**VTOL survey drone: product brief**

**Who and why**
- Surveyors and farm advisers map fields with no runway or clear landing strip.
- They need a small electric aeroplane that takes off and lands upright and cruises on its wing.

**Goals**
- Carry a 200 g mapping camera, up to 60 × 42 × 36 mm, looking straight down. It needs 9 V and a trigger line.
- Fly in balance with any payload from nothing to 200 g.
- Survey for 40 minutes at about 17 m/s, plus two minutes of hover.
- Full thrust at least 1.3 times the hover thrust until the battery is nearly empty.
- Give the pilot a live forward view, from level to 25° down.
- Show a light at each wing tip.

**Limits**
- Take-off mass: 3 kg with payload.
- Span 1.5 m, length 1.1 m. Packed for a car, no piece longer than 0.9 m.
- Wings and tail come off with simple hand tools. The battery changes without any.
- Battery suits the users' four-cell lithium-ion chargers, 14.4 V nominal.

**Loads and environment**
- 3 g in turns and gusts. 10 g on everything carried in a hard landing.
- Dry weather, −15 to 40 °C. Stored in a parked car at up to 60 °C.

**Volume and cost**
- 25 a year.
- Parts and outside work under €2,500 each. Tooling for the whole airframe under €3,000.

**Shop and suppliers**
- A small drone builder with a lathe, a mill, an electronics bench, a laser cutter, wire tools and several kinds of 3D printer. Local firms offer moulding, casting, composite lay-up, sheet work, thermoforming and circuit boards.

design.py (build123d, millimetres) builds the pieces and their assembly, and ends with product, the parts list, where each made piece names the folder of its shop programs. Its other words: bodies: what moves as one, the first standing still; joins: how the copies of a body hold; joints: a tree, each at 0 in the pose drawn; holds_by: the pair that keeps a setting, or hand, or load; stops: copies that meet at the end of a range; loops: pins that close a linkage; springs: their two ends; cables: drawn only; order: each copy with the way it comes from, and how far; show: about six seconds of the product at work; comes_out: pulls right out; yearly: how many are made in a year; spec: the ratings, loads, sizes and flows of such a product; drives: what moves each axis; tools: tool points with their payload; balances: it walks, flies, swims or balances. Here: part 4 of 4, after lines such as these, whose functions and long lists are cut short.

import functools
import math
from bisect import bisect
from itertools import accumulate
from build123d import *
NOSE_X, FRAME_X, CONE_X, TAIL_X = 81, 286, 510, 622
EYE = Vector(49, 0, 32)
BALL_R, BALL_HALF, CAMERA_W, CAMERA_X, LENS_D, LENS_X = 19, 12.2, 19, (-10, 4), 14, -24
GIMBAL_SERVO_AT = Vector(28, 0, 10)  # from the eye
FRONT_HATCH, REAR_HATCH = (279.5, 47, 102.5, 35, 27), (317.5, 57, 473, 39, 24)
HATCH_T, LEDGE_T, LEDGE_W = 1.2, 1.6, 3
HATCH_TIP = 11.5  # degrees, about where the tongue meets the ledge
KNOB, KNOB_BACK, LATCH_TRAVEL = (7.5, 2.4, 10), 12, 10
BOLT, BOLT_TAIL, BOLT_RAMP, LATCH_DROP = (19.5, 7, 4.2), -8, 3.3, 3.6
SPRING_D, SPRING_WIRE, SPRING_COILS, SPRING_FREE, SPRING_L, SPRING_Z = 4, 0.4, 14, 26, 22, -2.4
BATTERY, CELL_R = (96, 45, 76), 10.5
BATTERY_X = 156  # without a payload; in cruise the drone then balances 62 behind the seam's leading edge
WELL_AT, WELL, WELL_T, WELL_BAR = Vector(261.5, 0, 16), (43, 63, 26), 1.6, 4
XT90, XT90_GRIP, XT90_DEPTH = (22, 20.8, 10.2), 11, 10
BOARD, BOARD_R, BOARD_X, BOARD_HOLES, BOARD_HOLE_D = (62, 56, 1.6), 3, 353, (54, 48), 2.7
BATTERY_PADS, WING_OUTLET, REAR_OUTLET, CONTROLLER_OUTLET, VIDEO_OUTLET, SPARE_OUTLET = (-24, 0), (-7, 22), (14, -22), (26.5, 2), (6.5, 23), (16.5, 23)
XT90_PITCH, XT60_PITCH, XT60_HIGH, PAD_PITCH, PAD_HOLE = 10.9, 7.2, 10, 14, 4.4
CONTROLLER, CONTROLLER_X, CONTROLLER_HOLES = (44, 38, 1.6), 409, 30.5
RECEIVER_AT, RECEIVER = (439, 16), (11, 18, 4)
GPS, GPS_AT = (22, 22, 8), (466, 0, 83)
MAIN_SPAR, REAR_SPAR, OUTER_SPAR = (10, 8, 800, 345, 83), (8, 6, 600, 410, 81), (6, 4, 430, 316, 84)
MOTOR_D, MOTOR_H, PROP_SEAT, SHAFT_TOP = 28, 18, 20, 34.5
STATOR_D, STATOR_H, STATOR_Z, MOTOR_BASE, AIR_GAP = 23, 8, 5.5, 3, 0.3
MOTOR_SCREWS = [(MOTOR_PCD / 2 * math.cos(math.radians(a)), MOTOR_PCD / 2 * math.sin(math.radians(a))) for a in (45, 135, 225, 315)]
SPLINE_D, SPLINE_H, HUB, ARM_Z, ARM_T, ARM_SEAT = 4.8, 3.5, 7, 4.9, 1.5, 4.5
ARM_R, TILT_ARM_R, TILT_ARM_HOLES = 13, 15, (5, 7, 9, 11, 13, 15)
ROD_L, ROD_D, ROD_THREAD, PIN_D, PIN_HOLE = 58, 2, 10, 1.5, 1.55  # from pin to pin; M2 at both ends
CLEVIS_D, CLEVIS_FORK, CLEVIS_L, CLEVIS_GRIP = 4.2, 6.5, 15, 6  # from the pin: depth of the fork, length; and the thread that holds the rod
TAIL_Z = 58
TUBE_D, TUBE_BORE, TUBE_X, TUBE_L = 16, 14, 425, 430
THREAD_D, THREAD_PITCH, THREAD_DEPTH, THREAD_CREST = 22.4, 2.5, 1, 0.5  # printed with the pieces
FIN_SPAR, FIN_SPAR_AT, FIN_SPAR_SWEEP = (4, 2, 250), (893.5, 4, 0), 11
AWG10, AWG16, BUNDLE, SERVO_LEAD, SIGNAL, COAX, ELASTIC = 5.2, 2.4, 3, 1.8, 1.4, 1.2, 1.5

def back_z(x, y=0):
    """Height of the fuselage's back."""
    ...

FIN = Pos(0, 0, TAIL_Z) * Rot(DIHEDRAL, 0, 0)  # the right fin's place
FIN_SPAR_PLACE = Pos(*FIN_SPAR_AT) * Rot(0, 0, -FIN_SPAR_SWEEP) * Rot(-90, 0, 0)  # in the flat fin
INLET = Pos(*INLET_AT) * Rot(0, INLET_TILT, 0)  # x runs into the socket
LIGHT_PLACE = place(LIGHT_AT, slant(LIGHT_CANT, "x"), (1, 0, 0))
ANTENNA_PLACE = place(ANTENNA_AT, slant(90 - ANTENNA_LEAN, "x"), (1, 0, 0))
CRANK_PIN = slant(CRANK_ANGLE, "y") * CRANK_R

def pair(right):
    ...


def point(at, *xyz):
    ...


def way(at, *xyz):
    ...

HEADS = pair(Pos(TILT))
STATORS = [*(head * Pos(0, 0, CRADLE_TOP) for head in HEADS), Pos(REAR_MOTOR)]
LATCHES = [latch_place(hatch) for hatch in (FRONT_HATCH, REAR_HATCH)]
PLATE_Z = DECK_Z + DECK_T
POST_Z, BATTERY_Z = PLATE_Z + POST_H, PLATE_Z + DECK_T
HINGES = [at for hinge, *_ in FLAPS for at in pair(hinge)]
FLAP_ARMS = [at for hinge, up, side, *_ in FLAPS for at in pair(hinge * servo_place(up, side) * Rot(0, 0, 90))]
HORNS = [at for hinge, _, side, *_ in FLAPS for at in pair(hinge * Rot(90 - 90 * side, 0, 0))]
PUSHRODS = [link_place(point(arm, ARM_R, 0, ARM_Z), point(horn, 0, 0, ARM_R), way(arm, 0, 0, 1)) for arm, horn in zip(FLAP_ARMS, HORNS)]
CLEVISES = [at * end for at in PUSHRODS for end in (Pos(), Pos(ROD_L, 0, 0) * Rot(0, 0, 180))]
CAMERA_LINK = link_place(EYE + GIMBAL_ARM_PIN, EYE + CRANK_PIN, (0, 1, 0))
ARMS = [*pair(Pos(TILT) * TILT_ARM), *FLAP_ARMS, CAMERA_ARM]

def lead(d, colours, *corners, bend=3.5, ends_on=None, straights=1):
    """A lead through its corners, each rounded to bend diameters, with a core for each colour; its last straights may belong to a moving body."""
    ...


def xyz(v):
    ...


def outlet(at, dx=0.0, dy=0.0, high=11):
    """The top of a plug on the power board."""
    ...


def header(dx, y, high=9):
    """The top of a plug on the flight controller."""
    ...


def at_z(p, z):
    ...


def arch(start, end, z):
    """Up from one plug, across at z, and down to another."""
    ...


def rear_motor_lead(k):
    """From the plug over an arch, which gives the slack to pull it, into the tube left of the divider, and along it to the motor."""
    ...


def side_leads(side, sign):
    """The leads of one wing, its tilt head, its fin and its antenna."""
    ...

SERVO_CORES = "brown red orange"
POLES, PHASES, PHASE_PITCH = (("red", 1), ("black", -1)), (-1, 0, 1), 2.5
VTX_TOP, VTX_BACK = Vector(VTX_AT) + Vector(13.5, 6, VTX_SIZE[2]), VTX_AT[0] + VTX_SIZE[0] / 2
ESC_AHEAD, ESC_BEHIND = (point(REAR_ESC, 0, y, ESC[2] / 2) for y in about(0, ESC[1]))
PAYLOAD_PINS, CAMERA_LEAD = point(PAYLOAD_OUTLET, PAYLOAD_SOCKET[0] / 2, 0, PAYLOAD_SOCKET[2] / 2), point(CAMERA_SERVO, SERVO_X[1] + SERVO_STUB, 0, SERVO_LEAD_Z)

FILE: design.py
# Rails
#   14.4 V; 8 A in cruise, 49 in hover, 110 for five seconds, to which the controller holds it by the shunt: battery (120 A) with its 80 A slow fuse;
#     one XT90 (45 A for hours, 90 for a minute: eight times the heat of those five seconds) under the front hatch, the isolator; 10 AWG to the power board; three XT60 (17 A each in hover, 43 at most) and 16 AWG
#     With leads and payload the drone weighs 2.73 kg. A front rotor hovers on 9.5 N, 0.118 N m and 27 A in its phases, the rear one on 7.8 N
#     Full thrust is 15.3 N, 1.6 x hover, while the pack rests above 14.6 V; a nearly empty one, 13.2 V, still gives 14.1 N, 1.5 x hover
#   6 V, 8 A: flight controller's servo regulator, which limits its own current, behind a 7 A fuse; seven servos on 26 AWG
#   5 V, 2 A: flight controller's logic regulator, behind the same fuse; radio and satellite receivers
#   9 V, 2 A: power board's step-down converter, behind a 2 A fuse; video transmitter, which feeds the camera; behind a further 1 A fuse, two tip lights and the payload
# Drives and sensors
#   each motor's 45 A controller measures its phase current and holds it to 43 A, whatever the pack's voltage; the throttle also ends at 11.5 V, or 44 A, for a second guard
#   front motors: controller on each boom's lid; power and throttle through the wing connector; three 16 AWG silicone phases to the cradle, 19 W/m in hover
#   rear motor: controller on the cooling plate; three 16 AWG silicone phases through the tail tube, 13 W/m; one keyed MT60 plug (30 A, 60 peak) under the rear hatch
#   tilt and aileron servos: outputs 4 to 7, by the bundle to the wing connector; each is plugged into an extension lead under its lid
#   tail servos: outputs 8 and 9, by extension leads through the tail tube, plugged in under their lids; camera servo: output 10, past the battery
#   payload: trigger from output 11, to the socket beside its well
#   current and voltage: power board to the controller's analogue inputs; receivers and transmitter: its serial ports
#   no brakes or encoders; a switch on the pilot's radio disarms the motors
HARNESS = [
    *(lead(AWG10, colour, (BATTERY_X + 6, y, BATTERY_Z + BATTERY[2]), (BATTERY_X + 20, y, p.Z), p, point(INLET, -XT90_GRIP, y, 0))
      for colour, s in POLES for y in [s * XT90_PITCH / 2] for p in [point(INLET, -XT90_GRIP - 23, y, 0)]),
    # These two bow out, so that the socket lifts from its beam while the board is in place
    *(lead(AWG10, colour, point(INLET, XT90[0], y, 0), point(INLET, XT90[0] + 12, y, 0), (FRAME_X + 22, 4 * y, 64), at_z(p, 53), p)
      for colour, s in POLES for y in [s * XT90_PITCH / 2] for p in [outlet(BATTERY_PADS, 0, s * PAD_PITCH / 2, 0)]),
    *side_leads("left", -1), *side_leads("right", 1),
    *(lead(AWG16, colour, p, at_z(p, z), at_z(ESC_AHEAD, z)) for colour, s in POLES for z in [54 - 2 * s] for p in [outlet(REAR_OUTLET, s * XT60_PITCH / 2, high=XT60_HIGH)]),
    lead(SIGNAL, "white black", header(17, -7, 4.5), at_z(header(17, -7), 46), at_z(ESC_BEHIND + Vector(12, 0, 0), 46), at_z(ESC_BEHIND, 46)),
    *(lead(AWG16, "black", *rear_motor_lead(k)) for k in PHASES),
    lead(AWG16, "grey", *arch(outlet(CONTROLLER_OUTLET, high=7), header(-14, 2, 5), 49), bend=3.1),
    lead(SERVO_LEAD, "red black white yellow", *arch(header(17, 7, 4.5), (*RECEIVER_AT, PLATE_Z + RECEIVER[2]), 46)),
    lead(SERVO_LEAD, "red black white yellow", header(9, 16), at_z(header(9, 16), 68), (432, 16, 74), (440, 14, GPS_AT[2] + 3), (GPS_AT[0] - GPS[0] / 2, 8, GPS_AT[2] + 3)),
    lead(SERVO_LEAD, "red black", outlet(VIDEO_OUTLET, high=6), at_z(outlet(VIDEO_OUTLET), 50), (BOARD_X + 2, 37, 50), (230, 37, 50), (105, 28, 50), (84, 28, 60), (76, 3, 66), (VTX_BACK, 3, 66)),
    lead(SIGNAL, "white yellow", header(-3, 16), at_z(header(-3, 16), 52), (BOARD_X + 20, 44, 52), (300, 44, 52), (230, 36, 62), (86, 28, 65), (78, 0, 68.5), (VTX_BACK, 0, 68.5)),
    lead(SIGNAL, "red black", outlet(SPARE_OUTLET, 2, high=6), at_z(outlet(SPARE_OUTLET, 2), 46), (BOARD_X + 14, 36, 46), PAYLOAD_PINS + Vector(15, 0, 0), PAYLOAD_PINS),
    lead(SIGNAL, "white black", header(1, 16), at_z(header(1, 16), 49), (BOARD_X + 30, 41, 47), PAYLOAD_PINS + Vector(15, 0, 2), PAYLOAD_PINS + Vector(0, 0, 2)),
    lead(SERVO_LEAD, SERVO_CORES, header(-3, -16), at_z(header(-3, -16), 63), (CONTROLLER_X - 12, -11, 63), (BOARD_X, -11, 63), (300, -36, 72), (230, -36, 62), (105, -28, 68), at_z(CAMERA_LEAD, 68), CAMERA_LEAD),
    lead(SIGNAL, "black", (VTX_BACK, 7, 65), (VTX_BACK + 8, 7, 65), (VTX_BACK + 8, 7, EYE.Z + 2), EYE + Vector(CAMERA_X[1], 7, 2), ends_on="camera"),
]


# ---------------------------------------------------------------- the product

GREY, DARK, PALE, BLACK, CARBON = "#8c8e8f plastic", "#585a5b plastic", "#a9abac plastic", "black plastic", "#26272a plastic"
SIDES = [(1, "Left", -1), (2, "Right", 1)]  # copy number, name, sign of y
FLAP_NAMES = [f"{side} {flap}" for flap in ("aileron", "ruddervator") for _, side, _ in SIDES]
FLAP_RANGES = [(-22, 28)] * 2 + [(-28, 20)] * 2  # trailing edge down is positive
FLAP_HINGES = [(1, 3, 5, 7), (2, 4, 6, 8), (9, 11, 13), (10, 12, 14)]
OUTPUTS = ["Servo output-1", "Servo output-2", "Servo output-3", "Servo output-4", "Slim servo output-1", "Slim servo output-2", "Slim servo output-3"]
SERVOS = [name.replace(" output", "") for name in OUTPUTS]
ROTORS = [("left rotor", "left cradle", "Propeller-1"), ("right rotor", "right cradle", "Reverse propeller-1"), ("rear rotor", "airframe", "Reverse propeller-2")]
HATCHES, HATCHWAYS = [(1, "Front", FRONT_HATCH), (2, "Rear", REAR_HATCH)], ["Front fuselage-1", "Centre fuselage-1"]
AHEAD, AFT, UP, DOWN, LEFT, RIGHT = (-1, 0, 0), (1, 0, 0), (0, 0, 1), (0, 0, -1), (0, -1, 0), (0, 1, 0)
CRADLES = ["Left cradle-1", "Cradle-1"]
MOTOR = "outrunner motor 2308, 2100 rpm/V, 4S, 40 milliohm, 45 A peak, four M3 on a 16 circle, 16 AWG leads through a notch in the base"
THROTTLE = "brushless speed controller 45 A, 3 to 6S, with phase current sensing, limit set to 43 A"
CLEVIS, HINGE = "nylon clevis M2 with a 1.5 steel pin", "pinned nylon hinge 16 x 24"
SERVO = "metal-gear micro servo 12 mm, 6 V, 0.5 N m"
SLIM_SERVO = "metal-gear micro servo 9 mm, 6 V, 0.25 N m"


def each(name, *numbers):
    return [f"{name}-{n}" for n in numbers]


def made(material, finish, *names, **words):
    return {name: {"folder": name.lower().replace(" ", "_"), "material": material, "finish": finish, **words} for name in names}


def unit(name, finish, grams, **words):
    return {"bought": name, "finish": finish, "grams": grams, **words}


def carbon(d, bore_d, length, *_, work=""):
    return unit(f"carbon tube {d} x {bore_d} x {length}{work}", CARBON, round(math.pi / 4 * (d * d - bore_d * bore_d) * length * 1.55e-3, 1))


def thread(male, d, pitch, start, end):
    return {"male": male, "d": d, "pitch": pitch, "from": xyz(start), "to": xyz(end)}


def hinge(name, on, at, axis, span=None, moves=None, **words):
    return {"name": name, "type": "hinge", "on": on, "moves": moves or name, "at": xyz(at), "axis": xyz(axis), **({"range": list(span)} if span else {}), **words}


def put(copies, source=None, travel=30, **words):
    return {"put": [copies] if isinstance(copies, str) else copies, **({"from": xyz(source), "travel": travel} if source is not None else {}), **words}


def group(name, *steps):
    return {"group": name, "steps": list(steps)}


def tongue(hatch):
    """The line about which a hatch tips open."""
    return hatch[2], 0, back_z(hatch[2]) - HATCH_T


def flap_axis(k):
    return way(HINGES[k], 0, 1, 0)


def servo_steps(k):
    """A servo with its arm, centred on the bench."""
    axis = way(ARMS[k], 0, 0, 1)
    return [put([SERVOS[k], OUTPUTS[k]]), put(f"Servo arm-{k - 1}", axis, 10), put(f"Arm screw-{k + 1}", axis, 10)]


def flap_steps(k):
    """A flap's servo, plug, lid, hinges, horn and pushrod, fitted to its wing panel or fin. The clevises come down over arm and horn, and are then pinned."""
    name, lid_side, horn_side, ends = FLAP_NAMES[k], way(HINGES[k], 0, 0, -1), way(HORNS[k], 0, 0, 1), (2 * k + 1, 2 * k + 2)
    lid = f"Aileron servo lid-{k + 1}" if k < 2 else f"Tail servo lid-{k - 1}"
    return [group(f"{name} servo", *servo_steps(k + 2)), put(f"@{name} servo", lid_side, 40), put(f"Servo plug-{k + 3}", lid_side), put(lid, lid_side),
            put(each("Lid screw", *(k + 1 + 2 * (k // 2) + 2 * i for i in (0, 1))), lid_side, 15),
            *(put([f"Hinge leaf-{n}", f"Flap leaf-{n}"], way(HINGES[k], 1, 0, 0)) for n in FLAP_HINGES[k]), put(f"{name}-1", path=[xyz(way(HINGES[k], 4.5, 0, 0)), [60, 0, 0]]),
            put(f"Horn-{k + 1}", horn_side, 20),
            group(f"{name} linkage", put(f"Pushrod-{k + 1}"), *(put(f"{part}-{n}", way(CLEVISES[n - 1], -1, 0, 0), 10) for n in ends for part in ("Clevis nut", "Clevis"))),
            put(f"@{name} linkage", horn_side, 15), put(each("Clevis pin", *ends), way(PUSHRODS[k], 0, 0, 1), 8)]


def motor_steps(n):
    """The rear motor's screws come along the clamp's bore and up into their pockets."""
    screws = each("Motor screw", *range(4 * n - 3, 4 * n + 1))
    by_bore = [put(name, path=[[0, 0, -8.5], [0, -y, 0], [math.copysign(30, x), 0, 0]]) for name, (x, y) in zip(screws, MOTOR_SCREWS)]
    return [put([f"Motor stator-{n}", f"Motor bell-{n}"], UP), *(by_bore if n == len(STATORS) else [put(screws, DOWN, 45)])]


def wing_steps(n, side, sign):
    out, inboard = (0, sign, 0), (0, -sign, 0)
    return [
        group(f"{side} head", put(CRADLES[n - 1]), *motor_steps(n)),
        group(f"{side} lift", put(f"{side} boom-1"), put(f"Pivot insert-{n}", inboard, 10), put([SERVOS[n - 1], OUTPUTS[n - 1]], out, 35),
              put(f"Ear nut-{n}", path=[[15, 0, 0], [0, 0, -15]]), put([f"Servo screw-{n}", f"Ear screw-{n}"], out, 20),
              group(f"{side} throttle", put(f"Boom lid-{n}"), put([f"Speed controller-{n}", f"Servo plug-{n}"], UP, 15)),
              put(f"@{side} throttle", DOWN, 15), put(each("Boom lid screw", *range(4 * n - 3, 4 * n + 1)), DOWN, 15), put(f"@{side} head", UP),
              put(f"Tilt arm-{n}", out, 15), put(f"Arm screw-{n}", out, 15), put([f"Bearing inner ring-{n}", f"Bearing outer ring-{n}"], inboard, 10),
              put(f"Pivot screw-{n}", inboard, 15)),
        group(f"{side} outer wing", put(f"{side} outer panel-1"), *flap_steps(n - 1)),
        group(f"{side} wing tip", put(f"{side} tip-1"), put(f"Tip light-{n}", way(pair(LIGHT_PLACE)[n - 1], 0, 0, 1)), put(f"{side} light cover-1", way(pair(LIGHT_PLACE)[n - 1], 0, 0, 1))),
        group(f"{side} wing", put(f"{side} inner panel-1"), put(f"Root rib-{n + 2}", inboard, 10), put([f"Wing plug-{n}", *each("Incidence pin", n, n + 2)], inboard, 20),
              put(f"@{side} lift", AHEAD, 90), put(f"Outer spar-{n}", out, 170), put(f"@{side} outer wing", out, 280), put(f"@{side} wing tip", out, 45)),
        put(f"@{side} wing", out, 270), put([f"{side} front lock-1", f"{side} rear lock-1"], UP, 25)]


def fin_steps(n, side, sign):
    along = way(pair(FIN * FIN_SPAR_PLACE)[n - 1], 0, 0, 1)
    return [put(f"Fin spar-{n}", along), group(f"{side} tail", put(f"{side} fin-1"), *flap_steps(n + 1)), put(f"@{side} tail", along, 250)]


def hatch_steps(n, end, hatch):
    """The tongue goes under the ledge first; the bolt gives way as the hatch comes down, and springs under its keeper."""
    shoots = way(LATCHES[n - 1], 1, 0, 0)
    return [group(f"{end} lid", put(f"{end} hatch-1"), put(f"Latch slider-{n}", DOWN, 15), put(f"Latch spring-{n}", DOWN, 10), put(f"Latch housing-{n}", DOWN, 15)),
            put(f"@{end} lid", turn={"at": xyz(tongue(hatch)), "axis": [0, -shoots.X, 0], "angle": HATCH_TIP - 3}, path=[xyz(shoots * 8 + Vector(0, 0, 2.2)), [0, 0, 50]])]


product = {
    "name": "Tilt-rotor VTOL survey drone",
    "yearly": 25,
    "pieces": {
        **made("PA12", GREY, "Front fuselage", "Centre fuselage", "Tail cone", "Front hatch", "Rear hatch", "Tail pod",
               *(f"{side} {part}" for part in ("inner panel", "outer panel", "tip", "aileron", "boom", "fin", "ruddervator", "front lock", "rear lock") for _, side, _ in SIDES)),
        **made("PA12", DARK, "Nose", "Nose cover"),
        **made("PA12", PALE, "Cradle", "Left cradle", "Motor clamp"),
        **made("PA12", BLACK, "Gimbal frame", "Camera ball"),
        **made("PA12", "#38393a plastic", "Tube collet", "Collar nut", "Latch slider", "Lead divider"),
        **made("PETG", GREY, "Aileron servo lid", "Tail servo lid"),
        **made("PETG", "#38393a plastic", "Nose ring", "Battery tray", "Battery sled", "Controller plate", "Root rib", "Tube support", "Latch housing", "Horn"),
        **made("resin", "#c9cbcc plastic", "Left light cover", "Right light cover"),  # translucent
        **made("aluminium 5052-H32", "aluminium", "Boom lid", "Cooling plate"),
        **made("stainless steel 304", "stainless steel", "Pushrod", "Camera link", "Latch spring"),  # hard-drawn spring wire
        **made("brass C360", "brass", "Pivot bush"),
        **made("FR4", "green plastic", "Power board"),
        "Main spar": carbon(*MAIN_SPAR), "Rear spar": carbon(*REAR_SPAR), "Outer spar": carbon(*OUTER_SPAR), "Fin spar": carbon(*FIN_SPAR),
        "Tail tube": carbon(TUBE_D, TUBE_BORE, TUBE_L, work=", drilled to order"),  # the maker drills it in a jig
        "Motor stator": unit(MOTOR, "black paint", 23, material="aluminium", threads=[thread(False, 3, 0.5, (x, y, 0), (x, y, MOTOR_BASE)) for x, y in MOTOR_SCREWS]),
        "Motor bell": unit(MOTOR, "black paint", 17, material="aluminium", threads=[thread(True, 5, 0.8, (0, 0, PROP_SEAT + 4), (0, 0, SHAFT_TOP))]),
        "Propeller": unit("propeller 7 x 4, two blades, anticlockwise", BLACK, 6),

        "Reverse propeller": unit("propeller 7 x 4, two blades, clockwise", BLACK, 6),
        "Speed controller": unit(THROTTLE, BLACK, 12),
        "Rear speed controller": unit(f"{THROTTLE}, with MT60 motor socket", BLACK, 15),
        "Motor plug": unit("MT60 three-pole plug, keyed, 30 A, 60 A peak", "#d9b310 plastic", 3.5),
        "Servo plug": unit("three-pin servo plug in the socket of a 26 AWG extension lead", BLACK, 1.2),
        "Clevis": unit(CLEVIS, BLACK, 0.2, material="PA6", threads=[thread(False, ROD_D, 0.4, (CLEVIS_L, 0, 0), (CLEVIS_FORK, 0, 0))]), "Clevis pin": unit(CLEVIS, "steel", 0.1),
        "Link keeper": unit("silicone keeper for 1.5 wire", "black rubber", 0.03, material="silicone"),
        "Hinge leaf": unit(HINGE, GREY, 0.3, material="PA6"), "Flap leaf": unit(HINGE, GREY, 0.2, material="PA6"),
        "Servo": unit(SERVO, BLACK, 13), "Slim servo": unit(SLIM_SERVO, BLACK, 9),
        "Servo output": unit(SERVO, "brass", 1, threads=[thread(False, 2, 0.4, (0, 0, SPLINE_H), (0, 0, -1))]),
        "Slim servo output": unit(SLIM_SERVO, "brass", 1, threads=[thread(False, 2, 0.4, (0, 0, SPLINE_H), (0, 0, -1))]),
        "Tilt arm": unit("servo arm 15 mm, 15 splines", "#c9cbcc plastic", 0.3), "Servo arm": unit("servo arm 13 mm, 15 splines", BLACK, 0.3),
        "Bearing inner ring": unit("flanged ball bearing F693ZZ 3 x 8 x 4", "steel", 0.4), "Bearing outer ring": unit("flanged ball bearing F693ZZ 3 x 8 x 4", "steel", 0.6),
        "Battery": unit("lithium-ion battery, 4S2P block of high-drain 21700 cells, 96 x 45 x 76, 14.4 V 9 Ah 120 A, 14 milliohm, with 80 A slow fuse, protection board, thermistor and balance lead",
                        "#2a4f9c plastic", 600),
        "Battery socket": unit("XT90E-M panel connector, pin half", "#d9b310 plastic", 9), "Battery plug": unit("XT90 connector, sleeve half, anti-spark", "#d9b310 plastic", 8),
        "Payload strap": unit("hook-and-loop strap 20 x 250", "black fabric", 4, material="fabric", flexible=True),
        "Payload socket": unit("four-pin socket, 2 mm pitch, keyed", "white plastic", 0.5),
        "Port glass": unit("window glass 30 x 1", "clear", 1.8, material="glass"),
        "Battery strap": unit("hook-and-loop strap 20 x 320", "black fabric", 5, material="fabric", flexible=True),
        "Flight controller": unit("wing flight controller, 12 outputs, with 5 V 2 A and 6 V 8 A regulators", "#1d2f52 plastic", 22),
        "Grommet": unit("silicone grommet 4 x 1.6", "#2a4f9c rubber", 0.1, material="silicone"),
        "Radio receiver": unit("radio receiver 2.4 GHz, 5 V 0.1 A", BLACK, 3),
        "Satellite receiver": unit("GNSS receiver with compass, 5 V 0.05 A", "#b9a98c plastic", 10),
        "Video transmitter": unit("digital video transmitter 5.8 GHz, 9 V 6 W, with heat sink", "aluminium", 28),
        "Antenna": unit("stub antenna 5.8 GHz", BLACK, 3),
        "Camera": unit("micro camera 19 mm, 1080p", BLACK, 9, threads=[thread(False, 2, 0.4, (0, s * CAMERA_W / 2, 0), (0, s * (CAMERA_W / 2 - 4.5), 0)) for s in (-1, 1)]),
        "Tip light": unit("LED navigation light 9 V 0.3 W", "white plastic", 1),
        "Wing socket": unit("wing connector socket, floating, 2 x 50 A and 6 signal contacts", "#d9b310 plastic", 4),
        "Wing plug": unit("wing connector plug, 2 x 50 A and 6 signal contacts", "#d9b310 plastic", 4),
        # Every screw that runs in metal is set with medium threadlocker; the tube screw is a cross pin, only nipped up, whose plain shank of 22 lies in both walls of the tube
        # The clamp screw is tightened to 0.25 N m: 420 N, and 14 MPa under its washer
        **{f"{name} screw": {"bought": "TAPPING 2.2x6.5"} for name in ("Transmitter", "Cover", "Boom lid", "Cooling plate")},
        **{f"{name} screw": {"bought": "TAPPING 2.2x9.5"} for name in ("Controller", "Gimbal")},
        **{f"{name} insert": {"bought": "INSERT M3x4"} for name in ("Nose", "Pivot", "Support", "Clamp")},
        **{f"{name} {part}": {"bought": size} for name in ("Board", "Clocking") for part, size in (("insert", "INSERT M2.5x4"), ("screw", "ISO4762 M2.5x6"))},
        "Nose screw": {"bought": "ISO7380 M3x6"}, "Camera screw": {"bought": "ISO7045 M2x10"}, "Arm screw": {"bought": "ISO7045 M2x4"},
        "Socket screw": {"bought": "TAPPING 2.9x9.5"}, "Clamp washer": {"bought": "ISO7089 M3"}, "Incidence pin": {"bought": "ISO2338 4x10"},
        "Propeller nut": {"bought": "ISO7040 M5", "finish": "blackened steel"}, "Ear nut": {"bought": "ISO4032 M2"}, "Clevis nut": {"bought": "ISO4032 M2", "finish": "blackened steel"},
        **{name: {"bought": size, "finish": "blackened steel"} for name, size in (
            ("Motor screw", "ISO7380 M3x6"), ("Pivot screw", "ISO7380 M3x8"), ("Tube screw", "ISO4762 M3x40"), ("Ear screw", "ISO7045 M2x8"),
            ("Clamp screw", "ISO7380 M3x20"), ("Servo screw", "TAPPING 2.2x6.5"), ("Lid screw", "TAPPING 2.2x6.5"))},
    },
    "bodies": {
        "airframe": ["Centre fuselage-1"],
        **{f"{side.lower()} cradle": [CRADLES[n - 1], f"Tilt arm-{n}", OUTPUTS[n - 1], f"Arm screw-{n}", f"Bearing outer ring-{n}", f"Motor stator-{n}",
                                      *each("Motor screw", *range(4 * n - 3, 4 * n + 1))] for n, side, _ in SIDES},
        **{name: [f"Motor bell-{n}", propeller, f"Propeller nut-{n}"] for n, (name, _, propeller) in enumerate(ROTORS, 1)},
        **{name.lower(): [f"{name}-1", f"Horn-{n}", *each("Flap leaf", *FLAP_HINGES[n - 1])] for n, name in enumerate(FLAP_NAMES, 1)},
        **{f"{name.lower()} servo": [OUTPUTS[n + 1], f"Servo arm-{n}", f"Arm screw-{n + 2}"] for n, name in enumerate([*FLAP_NAMES, "Camera"], 1)},
        **{f"{name.lower()} rod": [f"Pushrod-{n}", *(copy for part in ("Clevis", "Clevis pin", "Clevis nut") for copy in each(part, 2 * n - 1, 2 * n))] for n, name in enumerate(FLAP_NAMES, 1)},
        "collar nut": ["Collar nut-1"],
        "camera rod": ["Camera link-1", *each("Link keeper", 1, 2)],
        "camera": ["Camera ball-1", "Camera-1", *each("Pivot bush", 1, 2), *each("Camera screw", 1, 2)],
        **{f"{end.lower()} hatch": [f"{end} hatch-1", f"Latch housing-{n}", f"Latch spring-{n}"] for n, end, _ in HATCHES},
        **{f"{end.lower()} latch": [f"Latch slider-{n}"] for n, end, _ in HATCHES},
    },
    "joins": [
        *([a, b, "glue"] for a, b in (
            ("Front fuselage-1", "Centre fuselage-1"), ("Tail cone-1", "Centre fuselage-1"), ("Nose ring-1", "Front fuselage-1"), ("Battery tray-1", "Front fuselage-1"),
            ("Lead divider-1", "Tail tube-1"), ("Controller plate-1", "Centre fuselage-1"), ("Tube support-1", "Centre fuselage-1"), ("Tube collet-1", "Tail cone-1"),
            ("Tail pod-1", "Tail tube-1"), ("Port glass-1", "Front fuselage-1"), ("Payload socket-1", "Front fuselage-1"))),
        *([a, b, "glue"] for n, side, _ in SIDES for a, b in (
            (f"Root rib-{n}", "Centre fuselage-1"), (f"Root rib-{n + 2}", f"{side} inner panel-1"), (f"Wing plug-{n}", f"Root rib-{n + 2}"),
            *((pin, f"Root rib-{n + 2}") for pin in each("Incidence pin", n, n + 2)),
            (f"{side} boom-1", f"{side} inner panel-1"), (f"Outer spar-{n}", f"{side} inner panel-1"), (f"Outer spar-{n}", f"{side} outer panel-1"),
            (f"{side} outer panel-1", f"{side} inner panel-1"), (f"{side} tip-1", f"{side} outer panel-1"),
            (f"Fin spar-{n}", "Tail pod-1"), (f"Fin spar-{n}", f"{side} fin-1"), (f"{side} fin-1", "Tail pod-1"))),
        # Hot-melt, which lets go when warmed; the tilt arm drives by the sides of its recess, and the glue takes up the play
        *([a, b, "glue"] for n, side, _ in SIDES for a, b in ((f"Tilt arm-{n}", CRADLES[n - 1]), (f"Antenna-{n}", "Nose-1"), (f"{side} light cover-1", f"{side} tip-1"))),
        # Double-sided tape, which peels off; under the speed controllers it conducts heat
        *([a, b, "glue"] for a, b in (("Satellite receiver-1", "Centre fuselage-1"), ("Radio receiver-1", "Controller plate-1"), ("Rear speed controller-1", "Cooling plate-1"))),
        *([a, b, "glue"] for n, side, _ in SIDES for a, b in (
            (f"Speed controller-{n}", f"Boom lid-{n}"), (f"Tip light-{n}", f"{side} tip-1"), (SERVOS[n + 1], f"{side} outer panel-1"), (SERVOS[n + 3], f"{side} fin-1"),
            (f"Servo plug-{n}", f"Boom lid-{n}"), (f"Servo plug-{n + 2}", f"{side} outer panel-1"), (f"Servo plug-{n + 4}", f"{side} fin-1"))),
        *([f"Latch housing-{n}", f"{end} hatch-1", "glue"] for n, end, _ in HATCHES),
        *([f"Horn-{n}", f"{name}-1", "glue"] for n, name in enumerate(FLAP_NAMES, 1)),
        *([f"{leaf}-{n}", f"{part}-1", "glue"] for name, numbers in zip(FLAP_NAMES, FLAP_HINGES) for n in numbers
          for leaf, part in (("Flap leaf", name), ("Hinge leaf", name.replace("aileron", "outer panel").replace("ruddervator", "fin")))),
        *([f"Clevis pin-{n}", f"Clevis-{n}", "press"] for n in range(1, len(CLEVISES) + 1)),
        *([keeper, "Camera link-1", "press"] for keeper in each("Link keeper", 1, 2)),
        # The wings slide on the main and rear spar, which carry their bending, and onto two pins 108 apart, which set their incidence to 0.04 deg; the locks only keep them from sliding off, and the sockets float
        *([f"{side} {end} lock-1", f"Root rib-{rib}", "snap"] for n, side, _ in SIDES for end in ("front", "rear") for rib in (n, n + 2)),
        # The knurled inserts are melted in
        *([f"{name} insert-{n}", part, "press"] for name, part in (("Nose", "Nose ring-1"), ("Board", "Controller plate-1")) for n in range(1, 5)),
        *([insert, part, "press"] for insert, part in (("Pivot insert-1", "Left boom-1"), ("Pivot insert-2", "Right boom-1"), ("Support insert-1", "Tube support-1"),
                                                         ("Clamp insert-1", "Motor clamp-1"), ("Clocking insert-1", "Motor clamp-1"))),
        # A plug's grip is that of its sprung contacts, and a hand pulls it
        ["Battery plug-1", "Battery socket-1", "press"], ["Motor plug-1", "Rear speed controller-1", "press"],
        *([f"Bearing outer ring-{n}", CRADLES[n - 1], "press"] for n in (1, 2)),
        ["Motor clamp-1", "Tail tube-1", "clamp"], ["Tube collet-1", "Tail tube-1", "clamp"],
        *([strap, part, "tie"] for strap in each("Battery strap", 1, 2) for part in ("Battery-1", "Battery tray-1")),  # closed by hook and loop
        ["Payload strap-1", "Front fuselage-1", "tie"],
    ],
    "joints": [
        *(hinge(f"{side.lower()} tilt", "airframe", HEADS[n - 1].position, LEFT, (-15, 90), f"{side.lower()} cradle") for n, side, _ in SIDES),
        *(hinge(name, on, stator.position, UP) for (name, on, _), stator in zip(ROTORS, STATORS)),
        *(joint for k, name in enumerate(n.lower() for n in FLAP_NAMES) for joint in (
            hinge(f"{name} servo", "airframe", point(FLAP_ARMS[k], 0, 0, ARM_Z), flap_axis(k), FLAP_RANGES[k]),
            hinge(f"{name} rod", f"{name} servo", PUSHRODS[k].position, flap_axis(k)),
            hinge(name, "airframe", HINGES[k].position, flap_axis(k), FLAP_RANGES[k]))),
        hinge("camera servo", "airframe", EYE + GIMBAL_SERVO_AT, LEFT, (-9, 53)),
        hinge("camera rod", "camera servo", CAMERA_LINK.position, LEFT),
        hinge("camera", "airframe", EYE, LEFT, (-5, 30)),
        {"name": "collar nut", "type": "screw", "on": "airframe", "moves": "collar nut", "at": [TAIL_X, 0, TAIL_Z], "axis": xyz(AFT), "pitch": THREAD_PITCH, "range": [0, 1440],
         "comes_out": True, "holds_by": ["Collar nut-1", "Tube collet-1"]},
        # A hatch has no hinge: it tips on its tongue and is then drawn off
        *(joint for n, end, hatch in HATCHES for joint in (
            hinge(f"{end.lower()} hatch", "airframe", tongue(hatch), way(LATCHES[n - 1], 0, -1, 0), (0, HATCH_TIP),
                  holds_by=[f"Latch slider-{n}", HATCHWAYS[n - 1]], after={f"{end.lower()} latch": LATCH_TRAVEL}),
            {"name": f"{end.lower()} latch", "type": "slide", "on": f"{end.lower()} hatch", "moves": f"{end.lower()} latch", "at": xyz(LATCHES[n - 1].position),
             "axis": xyz(way(LATCHES[n - 1], -1, 0, 0)), "range": [0, LATCH_TRAVEL]})),
    ],
    "loops": [*({"between": [f"{name.lower()} rod", name.lower()], "at": xyz(point(HORNS[k], 0, 0, ARM_R)), "axis": xyz(flap_axis(k))} for k, name in enumerate(FLAP_NAMES)),
              {"between": ["camera rod", "camera"], "at": xyz(EYE + CRANK_PIN), "axis": xyz(LEFT)}],
    "stops": [{"joint": f"{end.lower()} latch", "at": at, "between": [f"Latch slider-{n}", f"{end} hatch-1"]} for n, end, _ in HATCHES for at in (0, LATCH_TRAVEL)],
    "springs": [{"copy": f"Latch spring-{n}", "from": [f"{end.lower()} hatch", xyz(point(LATCHES[n - 1], BOLT_TAIL - SPRING_L, 0, SPRING_Z))],
                 "to": [f"{end.lower()} latch", xyz(point(LATCHES[n - 1], BOLT_TAIL, 0, SPRING_Z))]} for n, end, _ in HATCHES],
    # The controller trims each servo's middle and ends, which takes up the tolerances of arms, rods and horns
    "drives": [
        *({"joint": f"{side.lower()} tilt", "by": [SERVOS[n - 1], OUTPUTS[n - 1]], "rated": 0.25, "peak": 0.5, "speed": 460} for n, side, _ in SIDES),
        *({"joint": name, "by": [f"Motor stator-{n}", f"Motor bell-{n}"], "rated": 0.13, "peak": 0.19, "speed": 117000} for n, (name, *_) in enumerate(ROTORS, 1)),  # 30 A lasting; 15.3 N at 43 A and 19,500 rpm
        *({"joint": f"{name.lower()} servo", "by": [SERVOS[k], OUTPUTS[k]], "rated": 0.25 if k < 4 else 0.12, "peak": 0.5 if k < 4 else 0.25, "speed": 460 if k < 4 else 500}
          for k, name in enumerate([*FLAP_NAMES, "Camera"], 2)),
    ],
    "tools": [{"on": "Front fuselage-1", "at": xyz(WELL_AT), "payload_kg": 0.2}],
    "balances": True,
    "cables": [core for cores in HARNESS for core in cores],
    "order": [
        put("Centre fuselage-1"),
        group("support", put("Tube support-1"), put("Support insert-1", DOWN, 10)),
        put("@support", path=[[-5, 0, 0], [0, 0, 80]]),
        put("Satellite receiver-1", path=[[0, 0, 1], [-30, 0, 0], [0, 0, 50]]),
        group("avionics", put("Controller plate-1"), put(each("Board insert", 1, 2, 3, 4), UP, 10),
              group("controller", put("Flight controller-1"), put(each("Grommet", 1, 2, 3, 4), UP, 10)), put("@controller", UP),
              put(each("Controller screw", 1, 2, 3, 4), UP, 20), put("Radio receiver-1", UP),
              group("rear throttle", put("Cooling plate-1"), put("Rear speed controller-1", RIGHT, 10)), put("@rear throttle", LEFT), put(each("Cooling plate screw", 1, 2), LEFT, 15)),
        put("@avionics", path=[[0, 0, 3], [-170, 0, 0]]),
        *(put(f"{name}-{n}", (0, sign, 0), 20) for n, _, sign in SIDES for name in ("Wing socket", "Root rib")),
        group("ring", put("Nose ring-1"), put(each("Nose insert", 1, 2, 3, 4), AHEAD, 10)),
        group("front", put("Front fuselage-1"), put("Port glass-1", path=[[0, 0, 18], [-22, 0, 0], [0, 0, 100]]), put("Payload socket-1", path=[[0, 1, 0], [0, 0, 4], [30, 0, 0]]),
              put("Battery tray-1", path=[[0, 0, 20], [20, 0, 0], [0, 0, 90]]), put("@ring", AHEAD, 15)),
        put("@front", AHEAD, 20), put("Tail cone-1", AFT, 20), put("Tube collet-1", AFT), put("Collar nut-1", AFT, 20, lead=THREAD_PITCH, at=[TAIL_X, 0, TAIL_Z]),
        # The socket, on the board's leads, is passed forward under the roof and over its beam
        put("Battery socket-1", path=[xyz(way(INLET, -0.5, 0, 11)), [0, 0, 1], [85, 0, 0], [0, 0, 50]]), put("Power board-1", path=[[0, 0, 5], [1, 0, 0], [0, 0, 100]]),
        put(each("Board screw", 1, 2, 3, 4), UP, 100), put(each("Socket screw", 1, 2), way(INLET, -1, 0, 0), 75),
        group("rear lift", put("Motor clamp-1"), put(["Clamp insert-1", "Clocking insert-1"], RIGHT, 15), *motor_steps(3)),
        group("tail", put("Tail pod-1"), *(step for side in SIDES for step in fin_steps(*side))),
        group("tail boom", put("Tail tube-1"), put("@tail", AFT, 100), put("@rear lift", AHEAD, 320), put("Clocking screw-1", RIGHT, 15),
              put("Clamp washer-1", DOWN, 10), put("Clamp screw-1", LEFT, 25), put("Lead divider-1", AHEAD, 25)),
        put("@tail boom", AFT, 230), put("Tube screw-1", UP, 80), put("Motor plug-1", UP, 50),
        group("eye", put("Camera ball-1"), put("Camera-1", AFT, 50)),
        group("camera drive", *servo_steps(6)),
        group("gimbal", put("Gimbal frame-1"), put("@eye", AHEAD, 40), *(put(f"{name}-{n}", (0, sign, 0), 15) for n, _, sign in SIDES for name in ("Pivot bush", "Camera screw")),
              put("@camera drive", AFT), put(each("Servo screw", 3, 4), RIGHT, 10), put("Camera link-1", path=[[0, 5, 0], [0, 0, 30]]),
              put(each("Link keeper", 1, 2), path=[[0, -2.5, 0], [0, 0, 30]])),
        group("nose", put("Nose-1"), put("Video transmitter-1", UP, 50), put(each("Transmitter screw", 1, 2, 3, 4), UP, 40), put("@gimbal", path=[[12, 0, 4], [12, 0, 5], [50, 0, 0]]), put(each("Gimbal screw", 1, 2), AFT, 35),
              *(put(f"Antenna-{n}", way(pair(ANTENNA_PLACE)[n - 1], 0, 0, 1), 15) for n in (1, 2)), put("Nose cover-1", path=[[-7, 0, 0], [0, 0, 40]]), put(each("Cover screw", 1, 2, 3, 4), UP)),
        put("@nose", AHEAD), put(each("Nose screw", 1, 2, 3, 4), AHEAD, 60),
        put(["Main spar-1", "Rear spar-1"], RIGHT, 560),
        *(step for side in SIDES for step in wing_steps(*side)),
        put("Battery sled-1", path=[[0, 0, 5], [15, 0, 0], [0, 0, 100]]), put("Battery-1", UP, 100), put([*each("Battery strap", 1, 2), "Payload strap-1"], in_place="threaded"),
        # The propellers go on while the battery is unplugged
        put([propeller for *_, propeller in ROTORS], UP), put(each("Propeller nut", 1, 2, 3), UP, 15),
        put("Battery plug-1", path=[xyz(way(INLET, -XT90_DEPTH - 2, 0, 0)), [0, 0, 40]]),
        *(step for hatch in HATCHES for step in hatch_steps(*hatch)),
    ],
    "show": [
        {"move": {"left rotor": 720, "right rotor": -720, "rear rotor": -720, "camera servo": 45}, "seconds": 1.2, "steady": True},
        {"move": {"left rotor": 1440, "right rotor": -1440, "rear rotor": -1440, "left tilt": 12, "right tilt": -12}, "seconds": 1, "steady": True},
        {"move": {"left rotor": 2520, "right rotor": -2520, "rear rotor": -1742, "left tilt": 90, "right tilt": 90, "camera servo": 0}, "seconds": 1.5, "steady": True},
        {"move": {"left rotor": 3240, "right rotor": -3240, "left aileron servo": 25, "right aileron servo": -20, "left ruddervator servo": -25, "right ruddervator servo": -25}, "seconds": 1, "steady": True},
        {"move": {"left rotor": 3960, "right rotor": -3960, "left aileron servo": -20, "right aileron servo": 25, "left ruddervator servo": 18, "right ruddervator servo": 18}, "seconds": 1, "steady": True},
        {"move": {"left rotor": 4680, "right rotor": -4680, "rear rotor": -2520, "left tilt": 0, "right tilt": 0, **{f"{name.lower()} servo": 0 for name in FLAP_NAMES}}, "seconds": 1.3, "steady": True},
    ],
    "spec": {"grams": 2200, "size": [990, 1340, None], "volts": 14.4,
             "loads": [{"on": f"Motor stator-{n}", "newtons": 15.3, "way": xyz(UP), "at": xyz(at.position)} for n, at in enumerate(STATORS, 1)]},  # full thrust
}
